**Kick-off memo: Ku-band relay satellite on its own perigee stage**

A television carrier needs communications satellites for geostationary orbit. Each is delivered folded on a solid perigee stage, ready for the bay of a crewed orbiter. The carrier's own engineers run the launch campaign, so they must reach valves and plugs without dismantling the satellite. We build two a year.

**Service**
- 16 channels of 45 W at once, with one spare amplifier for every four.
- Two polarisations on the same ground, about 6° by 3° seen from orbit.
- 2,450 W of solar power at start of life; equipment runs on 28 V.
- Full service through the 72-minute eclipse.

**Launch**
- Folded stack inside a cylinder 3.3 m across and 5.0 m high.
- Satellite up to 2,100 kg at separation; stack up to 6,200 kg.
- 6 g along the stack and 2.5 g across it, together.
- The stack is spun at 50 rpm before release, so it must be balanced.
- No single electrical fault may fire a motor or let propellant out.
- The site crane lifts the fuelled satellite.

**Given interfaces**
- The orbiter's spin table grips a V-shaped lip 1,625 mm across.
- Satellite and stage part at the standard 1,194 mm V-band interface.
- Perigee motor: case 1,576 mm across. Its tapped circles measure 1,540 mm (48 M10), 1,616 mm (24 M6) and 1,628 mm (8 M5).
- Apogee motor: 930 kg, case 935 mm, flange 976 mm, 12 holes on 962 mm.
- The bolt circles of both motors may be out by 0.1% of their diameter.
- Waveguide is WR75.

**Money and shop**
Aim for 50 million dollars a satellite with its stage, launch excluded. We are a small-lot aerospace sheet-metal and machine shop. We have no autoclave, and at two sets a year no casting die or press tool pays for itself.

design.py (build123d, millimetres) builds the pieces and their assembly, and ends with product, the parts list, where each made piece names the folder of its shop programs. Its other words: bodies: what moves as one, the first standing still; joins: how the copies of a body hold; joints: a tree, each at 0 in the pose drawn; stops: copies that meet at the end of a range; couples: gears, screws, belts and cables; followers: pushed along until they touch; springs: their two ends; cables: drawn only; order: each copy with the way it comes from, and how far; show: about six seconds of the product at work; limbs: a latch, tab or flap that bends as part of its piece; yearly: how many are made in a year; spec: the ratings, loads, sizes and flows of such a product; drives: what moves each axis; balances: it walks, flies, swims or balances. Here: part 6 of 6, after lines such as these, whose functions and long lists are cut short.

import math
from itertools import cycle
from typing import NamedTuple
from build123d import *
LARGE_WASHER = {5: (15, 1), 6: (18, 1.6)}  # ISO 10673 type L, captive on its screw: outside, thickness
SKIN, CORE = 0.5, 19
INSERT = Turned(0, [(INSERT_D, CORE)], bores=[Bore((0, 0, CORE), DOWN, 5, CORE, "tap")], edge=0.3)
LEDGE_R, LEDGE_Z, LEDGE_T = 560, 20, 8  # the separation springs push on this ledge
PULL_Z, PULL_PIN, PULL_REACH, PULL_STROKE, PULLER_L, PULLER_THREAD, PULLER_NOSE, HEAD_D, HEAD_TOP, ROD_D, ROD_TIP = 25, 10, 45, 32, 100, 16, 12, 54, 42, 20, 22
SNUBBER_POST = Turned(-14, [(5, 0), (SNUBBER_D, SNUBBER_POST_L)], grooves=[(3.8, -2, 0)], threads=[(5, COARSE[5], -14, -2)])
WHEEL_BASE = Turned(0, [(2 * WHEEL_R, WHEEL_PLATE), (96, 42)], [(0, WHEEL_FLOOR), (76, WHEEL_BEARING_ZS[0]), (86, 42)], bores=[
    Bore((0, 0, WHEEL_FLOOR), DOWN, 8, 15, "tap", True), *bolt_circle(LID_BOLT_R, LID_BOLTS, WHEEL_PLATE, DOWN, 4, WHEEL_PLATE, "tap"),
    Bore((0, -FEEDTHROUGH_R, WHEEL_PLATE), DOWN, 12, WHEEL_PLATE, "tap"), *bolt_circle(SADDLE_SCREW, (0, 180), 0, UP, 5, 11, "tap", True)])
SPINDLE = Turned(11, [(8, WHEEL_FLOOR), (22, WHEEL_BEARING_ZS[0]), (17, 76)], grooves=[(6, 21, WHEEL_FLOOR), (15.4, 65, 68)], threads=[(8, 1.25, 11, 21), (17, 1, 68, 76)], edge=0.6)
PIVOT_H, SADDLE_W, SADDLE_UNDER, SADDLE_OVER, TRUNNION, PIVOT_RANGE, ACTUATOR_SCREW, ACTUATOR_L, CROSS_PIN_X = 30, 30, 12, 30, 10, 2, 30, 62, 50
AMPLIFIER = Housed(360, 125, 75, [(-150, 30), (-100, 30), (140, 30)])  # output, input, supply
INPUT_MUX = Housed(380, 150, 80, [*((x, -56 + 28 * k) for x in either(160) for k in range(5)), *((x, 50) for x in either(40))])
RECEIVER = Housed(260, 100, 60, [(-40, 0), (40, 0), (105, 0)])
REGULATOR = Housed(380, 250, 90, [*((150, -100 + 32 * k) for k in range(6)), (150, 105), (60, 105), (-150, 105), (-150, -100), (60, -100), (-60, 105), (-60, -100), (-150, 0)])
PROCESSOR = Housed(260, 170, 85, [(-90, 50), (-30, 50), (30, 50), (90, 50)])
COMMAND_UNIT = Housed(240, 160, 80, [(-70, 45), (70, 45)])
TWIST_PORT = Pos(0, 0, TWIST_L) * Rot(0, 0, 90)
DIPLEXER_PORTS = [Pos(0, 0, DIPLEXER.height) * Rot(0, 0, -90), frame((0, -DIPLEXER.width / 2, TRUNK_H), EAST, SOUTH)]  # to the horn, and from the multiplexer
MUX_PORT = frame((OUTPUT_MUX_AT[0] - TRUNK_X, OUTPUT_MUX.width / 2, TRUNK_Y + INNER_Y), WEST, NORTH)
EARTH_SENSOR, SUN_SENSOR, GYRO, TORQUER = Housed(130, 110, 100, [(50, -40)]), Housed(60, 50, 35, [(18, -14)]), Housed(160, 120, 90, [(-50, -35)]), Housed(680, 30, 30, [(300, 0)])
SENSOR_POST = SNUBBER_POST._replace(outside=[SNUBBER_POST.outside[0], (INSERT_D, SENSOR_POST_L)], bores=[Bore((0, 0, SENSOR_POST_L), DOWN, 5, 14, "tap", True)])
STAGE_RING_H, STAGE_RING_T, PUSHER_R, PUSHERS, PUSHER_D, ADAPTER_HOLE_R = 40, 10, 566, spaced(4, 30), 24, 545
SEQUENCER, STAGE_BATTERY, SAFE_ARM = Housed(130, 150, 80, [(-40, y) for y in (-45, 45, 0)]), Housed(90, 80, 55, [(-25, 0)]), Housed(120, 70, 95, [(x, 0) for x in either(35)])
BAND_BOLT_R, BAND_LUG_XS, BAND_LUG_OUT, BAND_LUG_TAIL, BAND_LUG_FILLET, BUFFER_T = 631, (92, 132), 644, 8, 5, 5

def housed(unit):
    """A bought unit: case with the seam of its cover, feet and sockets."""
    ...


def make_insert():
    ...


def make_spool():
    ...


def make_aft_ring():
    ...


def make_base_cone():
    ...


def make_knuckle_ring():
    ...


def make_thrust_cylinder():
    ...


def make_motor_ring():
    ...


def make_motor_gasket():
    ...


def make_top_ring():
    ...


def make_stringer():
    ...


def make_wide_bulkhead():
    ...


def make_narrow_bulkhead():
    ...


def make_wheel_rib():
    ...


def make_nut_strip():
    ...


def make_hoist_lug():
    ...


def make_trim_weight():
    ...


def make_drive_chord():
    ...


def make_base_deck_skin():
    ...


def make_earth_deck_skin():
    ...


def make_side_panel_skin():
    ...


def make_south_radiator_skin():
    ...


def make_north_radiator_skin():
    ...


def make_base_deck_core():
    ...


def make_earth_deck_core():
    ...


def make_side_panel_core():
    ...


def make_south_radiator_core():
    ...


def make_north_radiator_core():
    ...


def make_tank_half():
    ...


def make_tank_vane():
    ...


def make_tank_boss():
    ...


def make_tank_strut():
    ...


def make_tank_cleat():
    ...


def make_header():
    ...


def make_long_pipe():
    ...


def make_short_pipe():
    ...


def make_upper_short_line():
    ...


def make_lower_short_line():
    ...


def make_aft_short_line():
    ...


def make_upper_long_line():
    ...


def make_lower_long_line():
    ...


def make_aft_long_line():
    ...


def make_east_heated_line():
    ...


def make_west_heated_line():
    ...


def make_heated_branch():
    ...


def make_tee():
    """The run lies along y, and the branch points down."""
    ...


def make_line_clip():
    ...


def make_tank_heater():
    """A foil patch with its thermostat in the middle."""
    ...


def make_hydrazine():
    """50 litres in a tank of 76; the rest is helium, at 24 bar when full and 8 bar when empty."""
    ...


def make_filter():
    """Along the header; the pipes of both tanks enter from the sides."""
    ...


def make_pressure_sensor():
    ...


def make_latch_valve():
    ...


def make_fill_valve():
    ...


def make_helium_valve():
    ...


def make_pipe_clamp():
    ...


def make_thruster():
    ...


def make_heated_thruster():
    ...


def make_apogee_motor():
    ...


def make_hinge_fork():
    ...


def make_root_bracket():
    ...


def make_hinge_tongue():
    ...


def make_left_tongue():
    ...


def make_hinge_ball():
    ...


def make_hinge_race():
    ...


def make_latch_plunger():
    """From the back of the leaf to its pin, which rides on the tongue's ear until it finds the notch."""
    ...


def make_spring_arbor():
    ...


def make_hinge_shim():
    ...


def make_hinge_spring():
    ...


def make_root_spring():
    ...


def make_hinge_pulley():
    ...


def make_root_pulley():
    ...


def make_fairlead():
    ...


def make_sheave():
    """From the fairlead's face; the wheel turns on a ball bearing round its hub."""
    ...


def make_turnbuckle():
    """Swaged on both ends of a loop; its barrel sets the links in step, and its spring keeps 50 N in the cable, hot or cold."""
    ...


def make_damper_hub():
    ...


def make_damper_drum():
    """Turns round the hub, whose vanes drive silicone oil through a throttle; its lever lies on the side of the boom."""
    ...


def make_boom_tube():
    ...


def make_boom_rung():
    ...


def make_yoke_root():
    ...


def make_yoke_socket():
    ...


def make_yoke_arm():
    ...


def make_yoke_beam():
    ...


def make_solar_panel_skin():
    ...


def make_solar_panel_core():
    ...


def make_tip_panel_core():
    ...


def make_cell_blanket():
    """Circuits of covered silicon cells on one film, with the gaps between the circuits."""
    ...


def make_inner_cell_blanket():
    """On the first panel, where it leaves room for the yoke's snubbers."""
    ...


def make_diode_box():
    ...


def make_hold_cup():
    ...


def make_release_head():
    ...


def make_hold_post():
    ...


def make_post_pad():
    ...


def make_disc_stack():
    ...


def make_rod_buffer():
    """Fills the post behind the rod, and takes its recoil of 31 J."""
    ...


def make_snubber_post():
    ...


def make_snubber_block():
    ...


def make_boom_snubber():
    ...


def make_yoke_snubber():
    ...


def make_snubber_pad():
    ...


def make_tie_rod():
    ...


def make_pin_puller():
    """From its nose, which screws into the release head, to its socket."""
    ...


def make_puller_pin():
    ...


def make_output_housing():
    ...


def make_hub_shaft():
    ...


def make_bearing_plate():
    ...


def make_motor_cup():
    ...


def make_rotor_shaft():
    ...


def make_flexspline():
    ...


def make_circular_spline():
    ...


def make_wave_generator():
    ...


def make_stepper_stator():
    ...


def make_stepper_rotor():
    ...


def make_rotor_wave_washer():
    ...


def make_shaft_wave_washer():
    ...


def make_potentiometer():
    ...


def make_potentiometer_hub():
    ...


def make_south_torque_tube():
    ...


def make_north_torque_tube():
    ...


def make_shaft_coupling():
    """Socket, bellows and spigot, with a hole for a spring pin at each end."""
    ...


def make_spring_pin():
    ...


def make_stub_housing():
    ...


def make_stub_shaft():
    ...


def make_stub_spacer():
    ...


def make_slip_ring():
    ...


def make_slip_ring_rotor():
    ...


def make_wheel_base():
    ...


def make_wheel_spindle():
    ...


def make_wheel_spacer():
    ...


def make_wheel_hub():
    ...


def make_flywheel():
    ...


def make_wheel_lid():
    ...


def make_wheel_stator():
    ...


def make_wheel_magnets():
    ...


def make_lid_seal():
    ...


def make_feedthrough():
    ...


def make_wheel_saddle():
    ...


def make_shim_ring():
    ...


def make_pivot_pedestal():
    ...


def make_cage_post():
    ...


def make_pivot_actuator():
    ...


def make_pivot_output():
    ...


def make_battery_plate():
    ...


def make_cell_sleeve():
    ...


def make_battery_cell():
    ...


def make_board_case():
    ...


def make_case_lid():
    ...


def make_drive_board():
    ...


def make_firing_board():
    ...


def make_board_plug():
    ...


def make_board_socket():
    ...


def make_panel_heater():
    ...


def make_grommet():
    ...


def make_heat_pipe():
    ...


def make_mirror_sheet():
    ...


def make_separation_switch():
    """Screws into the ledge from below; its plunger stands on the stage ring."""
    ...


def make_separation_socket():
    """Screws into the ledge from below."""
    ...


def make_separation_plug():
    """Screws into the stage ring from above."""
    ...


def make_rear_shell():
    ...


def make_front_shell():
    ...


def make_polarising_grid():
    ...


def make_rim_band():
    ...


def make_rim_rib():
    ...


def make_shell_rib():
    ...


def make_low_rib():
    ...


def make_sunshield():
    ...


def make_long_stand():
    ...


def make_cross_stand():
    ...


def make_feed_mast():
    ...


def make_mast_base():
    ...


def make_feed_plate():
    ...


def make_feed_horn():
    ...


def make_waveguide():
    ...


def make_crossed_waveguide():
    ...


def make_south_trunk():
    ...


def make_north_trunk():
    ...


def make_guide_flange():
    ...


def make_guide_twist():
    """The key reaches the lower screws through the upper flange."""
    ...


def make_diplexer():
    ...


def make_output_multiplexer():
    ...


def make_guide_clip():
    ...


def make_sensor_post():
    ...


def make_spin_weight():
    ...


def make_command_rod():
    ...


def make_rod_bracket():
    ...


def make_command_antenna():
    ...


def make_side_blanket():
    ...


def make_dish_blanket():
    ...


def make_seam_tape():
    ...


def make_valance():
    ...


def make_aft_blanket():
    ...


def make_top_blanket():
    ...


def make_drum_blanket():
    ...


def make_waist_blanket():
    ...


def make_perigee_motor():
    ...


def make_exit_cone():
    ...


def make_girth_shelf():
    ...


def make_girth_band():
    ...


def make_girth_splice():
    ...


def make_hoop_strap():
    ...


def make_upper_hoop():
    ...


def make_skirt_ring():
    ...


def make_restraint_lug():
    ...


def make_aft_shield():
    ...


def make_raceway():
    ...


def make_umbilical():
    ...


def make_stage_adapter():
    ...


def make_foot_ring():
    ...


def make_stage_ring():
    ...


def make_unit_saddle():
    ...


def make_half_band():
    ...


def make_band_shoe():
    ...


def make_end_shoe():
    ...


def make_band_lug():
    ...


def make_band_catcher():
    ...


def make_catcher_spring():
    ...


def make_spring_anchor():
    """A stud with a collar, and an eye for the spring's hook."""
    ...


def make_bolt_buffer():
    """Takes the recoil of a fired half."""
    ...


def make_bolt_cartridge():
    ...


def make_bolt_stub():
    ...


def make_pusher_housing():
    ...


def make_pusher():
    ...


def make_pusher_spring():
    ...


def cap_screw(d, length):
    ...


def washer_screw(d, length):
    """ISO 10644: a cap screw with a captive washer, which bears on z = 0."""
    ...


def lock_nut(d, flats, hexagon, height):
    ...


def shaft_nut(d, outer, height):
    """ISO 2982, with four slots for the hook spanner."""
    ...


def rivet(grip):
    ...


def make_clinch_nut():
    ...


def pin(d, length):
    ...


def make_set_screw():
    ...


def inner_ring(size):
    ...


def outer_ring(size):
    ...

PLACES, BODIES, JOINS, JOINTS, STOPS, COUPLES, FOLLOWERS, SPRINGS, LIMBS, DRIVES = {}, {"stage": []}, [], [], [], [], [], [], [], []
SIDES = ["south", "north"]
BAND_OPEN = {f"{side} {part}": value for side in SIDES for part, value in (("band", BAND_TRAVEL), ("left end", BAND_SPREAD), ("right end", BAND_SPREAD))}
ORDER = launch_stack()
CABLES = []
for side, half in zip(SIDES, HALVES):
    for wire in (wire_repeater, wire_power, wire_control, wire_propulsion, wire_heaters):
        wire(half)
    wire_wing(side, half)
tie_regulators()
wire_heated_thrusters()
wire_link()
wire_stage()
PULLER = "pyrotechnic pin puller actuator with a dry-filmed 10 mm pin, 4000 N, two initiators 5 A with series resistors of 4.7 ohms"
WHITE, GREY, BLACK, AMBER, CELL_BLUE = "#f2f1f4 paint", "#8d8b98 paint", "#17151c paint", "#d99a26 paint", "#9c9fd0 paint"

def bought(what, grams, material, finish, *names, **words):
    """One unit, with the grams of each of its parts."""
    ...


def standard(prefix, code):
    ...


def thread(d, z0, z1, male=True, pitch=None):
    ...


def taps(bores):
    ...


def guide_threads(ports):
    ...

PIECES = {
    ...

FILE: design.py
    **bought("spring plunger M6 with 3 mm pin", 4, "stainless steel", "stainless steel", "Latch plunger", threads=[thread(6, 0, CORE - 1)]),
    **bought("rotary vane damper 200 N m s, 20 N m, with lever", [60, 110], "aluminium", BLACK, "Damper hub", "Damper drum"),
    **bought(PULLER, 190, "stainless steel", AMBER, "Pin puller", threads=[thread(PULLER_THREAD, 0, -PULLER_NOSE)]),
    **bought(PULLER, 38, "stainless steel", "steel", "Puller pin"),
    **bought("pyrotechnic separation bolt M10, two initiators 5 A", [270, 160], "stainless steel", "stainless steel", "Bolt cartridge", "Bolt stub", threads=[thread(10, BAND_LUG_XS[1] - 6, BAND_LUG_XS[1] + 14)]),
    **bought("blanket of silicon solar cells with cover glass, 35 V 330 W", 2750, "glass", CELL_BLUE, "Cell blanket"),
    **bought("blanket of silicon solar cells with cover glass, cut for the first panel, 35 V 330 W", 2750, "glass", CELL_BLUE, "Inner cell blanket"),
    **bought("blocking diodes in a terminal box, 35 V 12 A", 45, "aluminium", "gold", "Diode box"),
    **bought("silicone washer 10 x 18 x 5", 1, "silicone", "black rubber", "Bolt buffer"),
    **bought("silicone foam buffer 65 x 84.5", 70, "silicone", "black rubber", "Rod buffer"),
    **bought("silicone grommet 15 x 24", 2, "silicone", "black rubber", "Grommet"),
    **bought("spring-loaded turnbuckle, 50 N, with swaged ends and locking wire, for 2 mm cable", 22, "stainless steel", "stainless steel", "Turnbuckle"),
    **bought("cable sheave 30 mm on a dry ball bearing, bore 5", 14, "aluminium", "aluminium", "Sheave"),
    **bought("laminated shim washer 8 x 13 x 2", 1.3, "stainless steel", "stainless steel", "Hinge shim"),
    **bought("stack of 6 disc springs DIN 2093 A 50 in series, 24.6 free, 12 kN at 19.5", 206, "stainless steel", "stainless steel", "Disc stack"),
    **bought("metal bellows coupling 15 mm, 20 N m, with socket and spigot", 95, "stainless steel", "stainless steel", "Shaft coupling"),
    **bought("spring anchor M5 with eye", 8, "stainless steel", "stainless steel", "Spring anchor", threads=[thread(5, 0, -10)]),
    **bought("wave washer 37 x 31, 2.5 free, 60 N at 1", 1, "stainless steel", "stainless steel", "Rotor wave washer"),
    **bought("wave washer 32 x 26, 2.5 free, 100 N at 1", 1, "stainless steel", "stainless steel", "Shaft wave washer"),
    **bought("shim ring 10 x 13 x 1", 0.4, "steel", "steel", "Shim ring"),
    **bought("socket cap screw M5x12, class 10.9, with captive large washer, ISO 10644", 5, "steel", "blackened steel", "Washer screw M5x12", threads=[thread(5, 0, LARGE_WASHER[5][1] - 12)]),
    **bought("socket cap screw M6x30, class 10.9, with captive large washer, ISO 10644", 12, "steel", "blackened steel", "Washer screw M6x30", threads=[thread(6, 0, LARGE_WASHER[6][1] - 30)]),
    **bought("ammonia heat pipe 12 x 19 x 1900", 620, "aluminium", "aluminium", "Heat pipe"),
    **bought("silvered quartz radiator mirrors on a sheet", 600, "glass", "#23222b paint", "Mirror sheet"),
    **bought("Ku-band travelling-wave tube amplifier 45 W with its supply, 28 V 105 W", 5200, "aluminium", BLACK, "Tube amplifier"),
    **bought("output multiplexer, 8 channels of 54 MHz, with spare switches and a WR75 port", 14000, "steel", "gold", "Output multiplexer", threads=guide_threads([MUX_PORT])),
    **bought("input multiplexer, 8 channels of 54 MHz, with spare switches and drivers", 9000, "aluminium", "gold", "Input multiplexer"),
    **bought("14/12 GHz receiver, 28 V 8 W", 3000, "aluminium", "gold", "Receiver"),
    **bought("shunt regulator 40 A with battery chargers and relays, fused distribution 24 to 35 V 80 A, and a regulated outlet 28 V 15 A", 13000, "aluminium", BLACK, "Power regulator"),
    **bought("attitude processor with wheel electronics, 28 V 15 W", 5000, "aluminium", BLACK, "Attitude processor"),
    **bought("command receiver, decoder, telemetry encoder and beacon, 28 V 20 W", 7500, "aluminium", "gold", "Command unit"),
    **bought("infrared horizon sensor, 28 V 4 W", 2200, "aluminium", "gold", "Earth sensor"),
    **bought("sun pulse sensor", 250, "aluminium", "gold", "Sun sensor"),
    **bought("rate gyro package, 28 V 12 W", 3000, "aluminium", BLACK, "Gyro package"),
    **bought("magnetic torquer rod 100 A m2, 28 V 3 W", 3300, "steel", BLACK, "Magnetic torquer"),
    **bought("nickel-hydrogen cell 1.25 V 50 Ah", 1350, "stainless steel", "stainless steel", "Battery cell"),
    **bought("D-sub plug DB-25, right angle, with board locks and jack posts, 5 A a pin", 16, "steel", "steel", "Board plug"),
    **bought("D-sub socket DB-25, right angle, with board locks and jack posts, 5 A a pin", 16, "steel", "steel", "Board socket"),
    **bought("separation switch M12, three poles, with 6 mm of overtravel, 28 V 8 A", 60, "stainless steel", "stainless steel", "Separation switch", threads=[thread(12, 0, -LEDGE_T)]),
    **bought("in-flight disconnect, socket M12, 19 pins of 10 A", 45, "aluminium", "gold", "Separation socket", threads=[thread(12, 0, -LEDGE_T)]),
    **bought("in-flight disconnect, plug M12, 19 pins of 10 A", 40, "aluminium", "gold", "Separation plug", threads=[thread(12, 0, -STAGE_RING_T)]),
    **bought("Ku-band diplexer, two WR75 ports", 550, "aluminium", "gold", "Diplexer", threads=guide_threads(DIPLEXER_PORTS)),
    **bought("waveguide twist WR75, 90 degrees", 210, "brass", "brass", "Guide twist", threads=guide_threads([TWIST_PORT])),
    **bought("polarising grid, copper lines at 0.75 pitch on polyimide film", 230, "polyimide", "copper", "Polarising grid"),
    **bought("waveguide flange UBR120", 46, "brass", "brass", "Waveguide flange"),
    **bought("toroidal command antenna in a radome", 180, "glass-epoxy", WHITE, "Command antenna"),
    **bought("stage sequencer with 45 minute timer and spin switches, 28 V", 3500, "aluminium", GREY, "Stage sequencer"),
    **bought("silver-zinc battery 28 V 1.5 Ah", 1100, "aluminium", WHITE, "Stage battery"),
    **bought("safe and arm unit, 28 V", 1600, "aluminium", BLACK, "Safe and arm unit"),
    **bought("umbilical socket M24, 37 pins", 260, "aluminium", GREY, "Umbilical", threads=[thread(24, 0, -11)]),
    **bought("spring pin ISO 8752 4 x 20", 1.3, "stainless steel", "stainless steel", "Spring pin"),
    **bought("shaft lock nut KM3, M17 x 1", 13, "steel", "steel", "Lock nut KM3", threads=[thread(17, 0, 5, False, 1)]),
    **bought("shaft lock nut KM5, M25 x 1.5", 25, "steel", "steel", "Lock nut KM5", threads=[thread(25, 0, 7, False, 1.5)]),
    **standard("Screw ", "ISO4762 "), **standard("Rivet ", "RIVET "), **standard("Bearing 6", "BEARING 6"), **standard("Lock nut M", "ISO7040 M"),
    "Clinch nut": {"bought": "CLINCH M5"}, "Set screw": {"bought": "ISO4026 M5x8"}, "Lid seal": {"bought": "ORING 261x2"},
    "Pulley dowel": {"bought": "ISO2338 3x10"}, "Trunnion pin": {"bought": "ISO2338 10x30"},
}
PIECES["Insert"]["threads"] = taps(INSERT.bores)
PIECES["Snubber post"]["threads"] = [thread(d, z0, z1) for d, _, z0, z1 in SNUBBER_POST.threads]
PIECES["Sensor post"]["threads"] = [*PIECES["Snubber post"]["threads"], *taps(SENSOR_POST.bores)]
PIECES["Wheel base"]["threads"] = taps(WHEEL_BASE.bores)
PIECES["Wheel spindle"]["threads"] = [thread(d, z0, z1, True, pitch) for d, pitch, z0, z1 in SPINDLE.threads]


def placed(name, piece):
    return [at * piece for at in PLACES[name]]


if __name__ == "__main__":
    assembly = Compound(children=[
        *placed("Girth shelf", make_girth_shelf()),  # Girth shelf
        *placed("Girth band", make_girth_band()),  # Girth band
        *placed("Girth splice", make_girth_splice()),  # Girth splice
        *placed("Drum blanket", make_drum_blanket()),  # Drum blanket
        *placed("Upper hoop", make_upper_hoop()),  # Upper hoop
        *placed("Hoop strap", make_hoop_strap()),  # Hoop strap
        *placed("Waist blanket", make_waist_blanket()),  # Waist blanket
        *placed("Skirt ring", make_skirt_ring()),  # Skirt ring
        *placed("Aft shield", make_aft_shield()),  # Aft shield
        *placed("Restraint lug", make_restraint_lug()),  # Restraint lug
        *placed("Raceway", make_raceway()),  # Raceway
        *placed("Stage adapter", make_stage_adapter()),  # Stage adapter
        *placed("Stage ring", make_stage_ring()),  # Stage ring
        *placed("Foot ring", make_foot_ring()),  # Foot ring
        *placed("Unit saddle", make_unit_saddle()),  # Unit saddle
        *placed("Pusher housing", make_pusher_housing()),  # Pusher housing
        *placed("Pusher spring", make_pusher_spring()),  # Pusher spring
        *placed("Pusher", make_pusher()),  # Pusher
        *placed("Base cone", make_base_cone()),  # Base cone
        *placed("Knuckle ring", make_knuckle_ring()),  # Knuckle ring
        *placed("Thrust cylinder", make_thrust_cylinder()),  # Thrust cylinder
        *placed("Aft ring", make_aft_ring()),  # Aft ring
        *placed("Motor ring", make_motor_ring()),  # Motor ring
        *placed("Stringer", make_stringer()),  # Stringer
        *placed("Drive chord", make_drive_chord()),  # Drive chord
        *placed("Output housing", make_output_housing()),  # Output housing
        *placed("Hub shaft", make_hub_shaft()),  # Hub shaft
        *placed("Rotor shaft", make_rotor_shaft()),  # Rotor shaft
        *placed("Bearing plate", make_bearing_plate()),  # Bearing plate
        *placed("Motor cup", make_motor_cup()),  # Motor cup
        *placed("Top ring", make_top_ring()),  # Top ring
        *placed("Base deck skin", make_base_deck_skin()),  # Base deck skin
        *placed("Insert", make_insert()),  # Insert
        *placed("Spool", make_spool()),  # Spool
        *placed("Wide bulkhead", make_wide_bulkhead()),  # Wide bulkhead
        *placed("Tank cleat", make_tank_cleat()),  # Tank cleat
        *placed("Cage post", make_cage_post()),  # Cage post
        *placed("Wheel rib", make_wheel_rib()),  # Wheel rib
        *placed("Hoist lug", make_hoist_lug()),  # Hoist lug
        *placed("Narrow bulkhead", make_narrow_bulkhead()),  # Narrow bulkhead
        *placed("Nut strip", make_nut_strip()),  # Nut strip
        *placed("Header", make_header()),  # Header
        *placed("East heated line", make_east_heated_line()),  # East heated line
        *placed("West heated line", make_west_heated_line()),  # West heated line
        *placed("Heated branch", make_heated_branch()),  # Heated branch
        *placed("Upper short line", make_upper_short_line()),  # Upper short line
        *placed("Lower short line", make_lower_short_line()),  # Lower short line
        *placed("Aft short line", make_aft_short_line()),  # Aft short line
        *placed("Upper long line", make_upper_long_line()),  # Upper long line
        *placed("Lower long line", make_lower_long_line()),  # Lower long line
        *placed("Aft long line", make_aft_long_line()),  # Aft long line
        *placed("Long pipe", make_long_pipe()),  # Long pipe
        *placed("Short pipe", make_short_pipe()),  # Short pipe
        *placed("Tank half", make_tank_half()),  # Tank half
        *placed("Tank boss", make_tank_boss()),  # Tank boss
        *placed("Tank vane", make_tank_vane()),  # Tank vane
        *placed("Tank strut", make_tank_strut()),  # Tank strut
        *placed("Wheel base", make_wheel_base()),  # Wheel base
        *placed("Wheel spindle", make_wheel_spindle()),  # Wheel spindle
        *placed("Wheel hub", make_wheel_hub()),  # Wheel hub
        *placed("Wheel spacer", make_wheel_spacer()),  # Wheel spacer
        *placed("Flywheel", make_flywheel()),  # Flywheel
        *placed("Wheel lid", make_wheel_lid()),  # Wheel lid
        *placed("Wheel saddle", make_wheel_saddle()),  # Wheel saddle
        *placed("Pivot pedestal", make_pivot_pedestal()),  # Pivot pedestal
        *placed("South torque tube", make_south_torque_tube()),  # South torque tube
        *placed("South radiator skin", make_south_radiator_skin()),  # South radiator skin
        *placed("Post pad", make_post_pad()),  # Post pad
        *placed("Battery plate", make_battery_plate()),  # Battery plate
        *placed("Cell sleeve", make_cell_sleeve()),  # Cell sleeve
        *placed("Firing board", make_firing_board()),  # Firing board
        *placed("Board case", make_board_case()),  # Board case
        *placed("Case lid", make_case_lid()),  # Case lid
        *placed("Drive board", make_drive_board()),  # Drive board
        *placed("Stub housing", make_stub_housing()),  # Stub housing
        *placed("Stub spacer", make_stub_spacer()),  # Stub spacer
        *placed("Stub shaft", make_stub_shaft()),  # Stub shaft
        *placed("North torque tube", make_north_torque_tube()),  # North torque tube
        *placed("North radiator skin", make_north_radiator_skin()),  # North radiator skin
        *placed("Earth deck skin", make_earth_deck_skin()),  # Earth deck skin
        *placed("Top blanket", make_top_blanket()),  # Top blanket
        *placed("Side panel skin", make_side_panel_skin()),  # Side panel skin
        *placed("South trunk", make_south_trunk()),  # South trunk
        *placed("North trunk", make_north_trunk()),  # North trunk
        *placed("Long stand", make_long_stand()),  # Long stand
        *placed("Cross stand", make_cross_stand()),  # Cross stand
        *placed("Rear shell", make_rear_shell()),  # Rear shell
        *placed("Shell rib", make_shell_rib()),  # Shell rib
        *placed("Low rib", make_low_rib()),  # Low rib
        *placed("Rim rib", make_rim_rib()),  # Rim rib
        *placed("Rim band", make_rim_band()),  # Rim band
        *placed("Front shell", make_front_shell()),  # Front shell
        *placed("Sunshield", make_sunshield()),  # Sunshield
        *placed("Dish blanket", make_dish_blanket()),  # Dish blanket
        *placed("Sensor post", make_sensor_post()),  # Sensor post
        *placed("Spin weight", make_spin_weight()),  # Spin weight
        *placed("Mast base", make_mast_base()),  # Mast base
        *placed("Feed mast", make_feed_mast()),  # Feed mast
        *placed("Feed plate", make_feed_plate()),  # Feed plate
        *placed("Feed horn", make_feed_horn()),  # Feed horn
        *placed("Waveguide", make_waveguide()),  # Waveguide
        *placed("Crossed waveguide", make_crossed_waveguide()),  # Crossed waveguide
        *placed("Rod bracket", make_rod_bracket()),  # Rod bracket
        *placed("Command rod", make_command_rod()),  # Command rod
        *placed("Aft blanket", make_aft_blanket()),  # Aft blanket
        *placed("Seam tape", make_seam_tape()),  # Seam tape
        *placed("Hold post", make_hold_post()),  # Hold post
        *placed("Tie rod", make_tie_rod()),  # Tie rod
        *placed("Snubber post", make_snubber_post()),  # Snubber post
        *placed("Snubber block", make_snubber_block()),  # Snubber block
        *placed("Boom snubber", make_boom_snubber()),  # Boom snubber
        *placed("Yoke snubber", make_yoke_snubber()),  # Yoke snubber
        *placed("Snubber pad", make_snubber_pad()),  # Snubber pad
        *placed("Boom tube", make_boom_tube()),  # Boom tube
        *placed("Boom rung", make_boom_rung()),  # Boom rung
        *placed("Hinge tongue", make_hinge_tongue()),  # Hinge tongue
        *placed("Hinge fork", make_hinge_fork()),  # Hinge fork
        *placed("Left tongue", make_left_tongue()),  # Left tongue
        *placed("Root bracket", make_root_bracket()),  # Root bracket
        *placed("Spring arbor", make_spring_arbor()),  # Spring arbor
        *placed("Root spring", make_root_spring()),  # Root spring
        *placed("Root pulley", make_root_pulley()),  # Root pulley
        *placed("Yoke root", make_yoke_root()),  # Yoke root
        *placed("Yoke socket", make_yoke_socket()),  # Yoke socket
        *placed("Yoke arm", make_yoke_arm()),  # Yoke arm
        *placed("Yoke beam", make_yoke_beam()),  # Yoke beam
        *placed("Fairlead", make_fairlead()),  # Fairlead
        *placed("Solar panel skin", make_solar_panel_skin()),  # Solar panel skin
        *placed("Hold cup", make_hold_cup()),  # Hold cup
        *placed("Release head", make_release_head()),  # Release head
        *placed("Hinge spring", make_hinge_spring()),  # Hinge spring
        *placed("Hinge pulley", make_hinge_pulley()),  # Hinge pulley
        *placed("Side blanket", make_side_blanket()),  # Side blanket
        *placed("Valance", make_valance()),  # Valance
        *placed("Trim weight", make_trim_weight()),  # Trim weight
        *placed("Motor gasket", make_motor_gasket()),  # Motor gasket
        *placed("Half band", make_half_band()),  # Half band
        *placed("Band shoe", make_band_shoe()),  # Band shoe
        *placed("End shoe", make_end_shoe()),  # End shoe
        *placed("Band lug", make_band_lug()),  # Band lug
        *placed("Band catcher", make_band_catcher()),  # Band catcher
        *placed("Catcher spring", make_catcher_spring()),  # Catcher spring
        *placed("Perigee motor", make_perigee_motor()),  # Perigee motor
        *placed("Umbilical", make_umbilical()),  # Umbilical
        *placed("Exit cone", make_exit_cone()),  # Exit cone
        *placed("Grommet", make_grommet()),  # Grommet
        *placed("Stage sequencer", housed(SEQUENCER)),  # Stage sequencer
        *placed("Stage battery", housed(STAGE_BATTERY)),  # Stage battery
        *placed("Safe and arm unit", housed(SAFE_ARM)),  # Safe and arm unit
        *placed("Separation switch", make_separation_switch()),  # Separation switch
        *placed("Separation socket", make_separation_socket()),  # Separation socket
        *placed("Separation plug", make_separation_plug()),  # Separation plug
        *placed("Flexspline", make_flexspline()),  # Flexspline
        *placed("Circular spline", make_circular_spline()),  # Circular spline
        *placed("Stepper rotor", make_stepper_rotor()),  # Stepper rotor
        *placed("Wave generator", make_wave_generator()),  # Wave generator
        *placed("Shaft wave washer", make_shaft_wave_washer()),  # Shaft wave washer
        *placed("Rotor wave washer", make_rotor_wave_washer()),  # Rotor wave washer
        *placed("Stepper stator", make_stepper_stator()),  # Stepper stator
        *placed("Potentiometer", make_potentiometer()),  # Potentiometer
        *placed("Potentiometer hub", make_potentiometer_hub()),  # Potentiometer hub
        *placed("Shaft coupling", make_shaft_coupling()),  # Shaft coupling
        *placed("Base deck core", make_base_deck_core()),  # Base deck core
        *placed("Filter", make_filter()),  # Filter
        *placed("Latch valve", make_latch_valve()),  # Latch valve
        *placed("Tee", make_tee()),  # Tee
        *placed("Line clip", make_line_clip()),  # Line clip
        *placed("Tank heater", make_tank_heater()),  # Tank heater
        *placed("Pipe clamp", make_pipe_clamp()),  # Pipe clamp
        *placed("Fill valve", make_fill_valve()),  # Fill valve
        *placed("Pressure sensor", make_pressure_sensor()),  # Pressure sensor
        *placed("Helium valve", make_helium_valve()),  # Helium valve
        *placed("Feedthrough", make_feedthrough()),  # Feedthrough
        *placed("Wheel stator", make_wheel_stator()),  # Wheel stator
        *placed("Wheel magnets", make_wheel_magnets()),  # Wheel magnets
        *placed("Lock nut KM3", shaft_nut(17, 28, 5)),  # Lock nut KM3
        *placed("Pivot actuator", make_pivot_actuator()),  # Pivot actuator
        *placed("Pivot output", make_pivot_output()),  # Pivot output
        *placed("Shim ring", make_shim_ring()),  # Shim ring
        *placed("Spring pin", make_spring_pin()),  # Spring pin
        *placed("Thruster", make_thruster()),  # Thruster
        *placed("South radiator core", make_south_radiator_core()),  # South radiator core
        *placed("Heat pipe", make_heat_pipe()),  # Heat pipe
        *placed("Mirror sheet", make_mirror_sheet()),  # Mirror sheet
        *placed("Panel heater", make_panel_heater()),  # Panel heater
        *placed("Tube amplifier", housed(AMPLIFIER)),  # Tube amplifier
        *placed("Output multiplexer", make_output_multiplexer()),  # Output multiplexer
        *placed("Input multiplexer", housed(INPUT_MUX)),  # Input multiplexer
        *placed("Receiver", housed(RECEIVER)),  # Receiver
        *placed("Power regulator", housed(REGULATOR)),  # Power regulator
        *placed("Attitude processor", housed(PROCESSOR)),  # Attitude processor
        *placed("Command unit", housed(COMMAND_UNIT)),  # Command unit
        *placed("Battery cell", make_battery_cell()),  # Battery cell
        *placed("Board plug", make_board_plug()),  # Board plug
        *placed("Board socket", make_board_socket()),  # Board socket
        *placed("Lock nut KM5", shaft_nut(25, 38, 7)),  # Lock nut KM5
        *placed("Slip ring", make_slip_ring()),  # Slip ring
        *placed("Slip ring rotor", make_slip_ring_rotor()),  # Slip ring rotor
        *placed("North radiator core", make_north_radiator_core()),  # North radiator core
        *placed("Heated thruster", make_heated_thruster()),  # Heated thruster
        *placed("Earth deck core", make_earth_deck_core()),  # Earth deck core
        *placed("Earth sensor", housed(EARTH_SENSOR)),  # Earth sensor
        *placed("Sun sensor", housed(SUN_SENSOR)),  # Sun sensor
        *placed("Gyro package", housed(GYRO)),  # Gyro package
        *placed("Magnetic torquer", housed(TORQUER)),  # Magnetic torquer
        *placed("Side panel core", make_side_panel_core()),  # Side panel core
        *placed("Diplexer", make_diplexer()),  # Diplexer
        *placed("Waveguide flange", make_guide_flange()),  # Waveguide flange
        *placed("Guide twist", make_guide_twist()),  # Guide twist
        *placed("Guide clip", make_guide_clip()),  # Guide clip
        *placed("Polarising grid", make_polarising_grid()),  # Polarising grid
        *placed("Command antenna", make_command_antenna()),  # Command antenna
        *placed("Hinge ball", make_hinge_ball()),  # Hinge ball
        *placed("Hinge race", make_hinge_race()),  # Hinge race
        *placed("Hinge shim", make_hinge_shim()),  # Hinge shim
        *placed("Sheave", make_sheave()),  # Sheave
        *placed("Disc stack", make_disc_stack()),  # Disc stack
        *placed("Rod buffer", make_rod_buffer()),  # Rod buffer
        *placed("Latch plunger", make_latch_plunger()),  # Latch plunger
        *placed("Damper hub", make_damper_hub()),  # Damper hub
        *placed("Damper drum", make_damper_drum()),  # Damper drum
        *placed("Solar panel core", make_solar_panel_core()),  # Solar panel core
        *placed("Cell blanket", make_cell_blanket()),  # Cell blanket
        *placed("Inner cell blanket", make_inner_cell_blanket()),  # Inner cell blanket
        *placed("Diode box", make_diode_box()),  # Diode box
        *placed("Tip panel core", make_tip_panel_core()),  # Tip panel core
        *placed("Turnbuckle", make_turnbuckle()),  # Turnbuckle
        *placed("Pin puller", make_pin_puller()),  # Pin puller
        *placed("Puller pin", make_puller_pin()),  # Puller pin
        *placed("Hydrazine", make_hydrazine()),  # Hydrazine
        *placed("Apogee motor", make_apogee_motor()),  # Apogee motor
        *placed("Bolt buffer", make_bolt_buffer()),  # Bolt buffer

        *placed("Bolt cartridge", make_bolt_cartridge()),  # Bolt cartridge
        *placed("Bolt stub", make_bolt_stub()),  # Bolt stub
        *placed("Spring anchor", make_spring_anchor()),  # Spring anchor
        *placed("Screw M5x12", cap_screw(5, 12)),  # Screw M5x12
        *placed("Screw M6x16", cap_screw(6, 16)),  # Screw M6x16
        *placed("Screw M6x20", cap_screw(6, 20)),  # Screw M6x20
        *placed("Screw M6x25", cap_screw(6, 25)),  # Screw M6x25
        *placed("Washer screw M5x12", washer_screw(5, 12)),  # Washer screw M5x12
        *placed("Washer screw M6x30", washer_screw(6, 30)),  # Washer screw M6x30
        *placed("Clinch nut", make_clinch_nut()),  # Clinch nut
        *placed("Lock nut M8", lock_nut(8, 13, 6.8, 9.2)),  # Lock nut M8
        *placed("Rivet 4x3.5", rivet(3.5)),  # Rivet 4x3.5
        *placed("Bearing 6003 inner ring", inner_ring("6003")),  # Bearing 6003 inner ring
        *placed("Bearing 6003 outer ring", outer_ring("6003")),  # Bearing 6003 outer ring
        *placed("Screw M3x12", cap_screw(3, 12)),  # Screw M3x12
        *placed("Bearing 6805 inner ring", inner_ring("6805")),  # Bearing 6805 inner ring
        *placed("Bearing 6805 outer ring", outer_ring("6805")),  # Bearing 6805 outer ring
        *placed("Bearing 6002 inner ring", inner_ring("6002")),  # Bearing 6002 inner ring
        *placed("Bearing 6002 outer ring", outer_ring("6002")),  # Bearing 6002 outer ring
        *placed("Screw M4x40", cap_screw(4, 40)),  # Screw M4x40
        *placed("Screw M3x8", cap_screw(3, 8)),  # Screw M3x8
        *placed("Rivet 4x4.35", rivet(4.35)),  # Rivet 4x4.35
        *placed("Rivet 4x5.1", rivet(5.1)),  # Rivet 4x5.1
        *placed("Screw M5x20", cap_screw(5, 20)),  # Screw M5x20
        *placed("Rivet 4x9", rivet(9)),  # Rivet 4x9
        *placed("Rivet 4x5", rivet(5)),  # Rivet 4x5
        *placed("Rivet 4x6", rivet(6)),  # Rivet 4x6
        *placed("Screw M5x16", cap_screw(5, 16)),  # Screw M5x16
        *placed("Screw M5x30", cap_screw(5, 30)),  # Screw M5x30
        *placed("Lock nut M5", lock_nut(5, 8, 4.7, 6.2)),  # Lock nut M5
        *placed("Screw M4x10", cap_screw(4, 10)),  # Screw M4x10
        *placed("Lid seal", make_lid_seal()),  # Lid seal
        *placed("Screw M4x8", cap_screw(4, 8)),  # Screw M4x8
        *placed("Trunnion pin", pin(10, 30)),  # Trunnion pin
        *placed("Screw M5x50", cap_screw(5, 50)),  # Screw M5x50
        *placed("Bearing 6900 inner ring", inner_ring("6900")),  # Bearing 6900 inner ring
        *placed("Bearing 6900 outer ring", outer_ring("6900")),  # Bearing 6900 outer ring
        *placed("Screw M4x16", cap_screw(4, 16)),  # Screw M4x16
        *placed("Screw M4x12", cap_screw(4, 12)),  # Screw M4x12
        *placed("Screw M5x40", cap_screw(5, 40)),  # Screw M5x40
        *placed("Pulley dowel", pin(3, 10)),  # Pulley dowel
        *placed("Screw M8x70", cap_screw(8, 70)),  # Screw M8x70
        *placed("Screw M8x80", cap_screw(8, 80)),  # Screw M8x80
        *placed("Screw M5x70", cap_screw(5, 70)),  # Screw M5x70
        *placed("Screw M6x45", cap_screw(6, 45)),  # Screw M6x45
        *placed("Screw M3x10", cap_screw(3, 10)),  # Screw M3x10
        *placed("Screw M5x10", cap_screw(5, 10)),  # Screw M5x10
        *placed("Screw M5x25", cap_screw(5, 25)),  # Screw M5x25
        *placed("Screw M10x35", cap_screw(10, 35)),  # Screw M10x35
        *placed("Lock nut M6", lock_nut(6, 10, 5.2, 7)),  # Lock nut M6
        *placed("Set screw", make_set_screw()),  # Set screw
        *placed("Lock nut M10", lock_nut(10, 16, 8.4, 11.4)),  # Lock nut M10
    ])

product = {
    "name": "Communications satellite on its PAM-D2 stage",
    "yearly": 2,
    "pieces": PIECES,
    "bodies": BODIES,
    "joins": JOINS,
    "joints": JOINTS,
    "stops": STOPS,
    "couples": COUPLES,
    "followers": FOLLOWERS,
    "springs": SPRINGS,
    "limbs": LIMBS,
    "drives": DRIVES,
    "balances": True,  # it flies
    # Rails. BUS: 24 to 35 V, 75 A, from the wings through the slip rings (38 A each), from three batteries of 22 cells, or on the ground from the umbilical, on the two tied regulators, which fuse each branch.
    #   It feeds 16 of the 20 amplifiers (3.8 A each), the receivers, and the heaters of tanks, valves, lines and thrusters (5 A in all) and of the panels (2.5 A each, for amplifiers that are off).
    #   The heated thrusters fire in opposite pairs (36 A) on the batteries, which are then recharged; the north regulator switches them, behind the heated line's latch valve.
    # +28V: the regulators' regulated outlet, for the four boards (5 A fuse each), and by way of their plugs the command units and processors. +5V: 0.1 A, from the converter on each board.
    # VM, on each drive board: +28V behind the separation switch. VALVE, on each firing board: +28V behind the separation switch and the valve relay.
    # ARMED: the regulated outlet behind a fuse of its own, the separation switch and the arming relay. The command unit works both relays, so the controller alone can open or fire nothing.
    # STAGE: 28 V, 10 A pulses, from the stage's two batteries.
    # Wing stepper, one two-phase winding on each drive board: L293D, 0.4 A, J2 10-13. Pivot stepper: L293D, 0.3 A, J2 6-9. Wheel: three DRV8871, 2.5 A, J2 1, 3, 5.
    # The wheel's three Hall sensors and the pivot's potentiometer come back in their motors' leads, J2 18-20 and 22; the wing's potentiometer on J1 20. Pressure sensor: J1 20 of the firing board.
    # Six thruster valves and the two coils of four latch valves: DMN6140L, 0.3 A, J2 11-13 and 15-25 of the firing board. Data: RS-485, J1 10 and 11, in the supply leads.
    # Wing pin pullers (over the slip ring), wheel lock and apogee igniter: IRLZ44N, each with its own fuse, J2 3-6; the 4.7 ohms in each initiator's plug set 5 A.
    # Earth and sun sensors, gyros, torquers and the wing's index contact: the attitude processors. Separation bolts and perigee igniter: either sequencer.
    "cables": CABLES,
    "order": ORDER,
    "show": [
        {"move": BAND_OPEN, "seconds": 0.4},
        {"move": {"separation": 900}, "seconds": 1.2},
        {"move": {f"{name} pin": PULL_STROKE for name in ("east wheel", "west wheel", "south low", "south high", "north low", "north high")}, "seconds": 0.2},
        {"move": {"east wheel": 1440, "west wheel": 1440, "east pivot": PIVOT_RANGE, "west pivot": -PIVOT_RANGE}, "seconds": 0.5},
        {"move": {f"{side} root": 90 for side in SIDES}, "seconds": 3},
        {"move": {"wing drive": 360}, "seconds": 3, "steady": True}],
    "spec": {"grams": 5550000, "volts": 28, "watts": 2450,  # 1900 kg of satellite; the stage's 3650 kg are an estimate
             "loads": [{"in": "Tank half-1", "bar": 24}]},
}
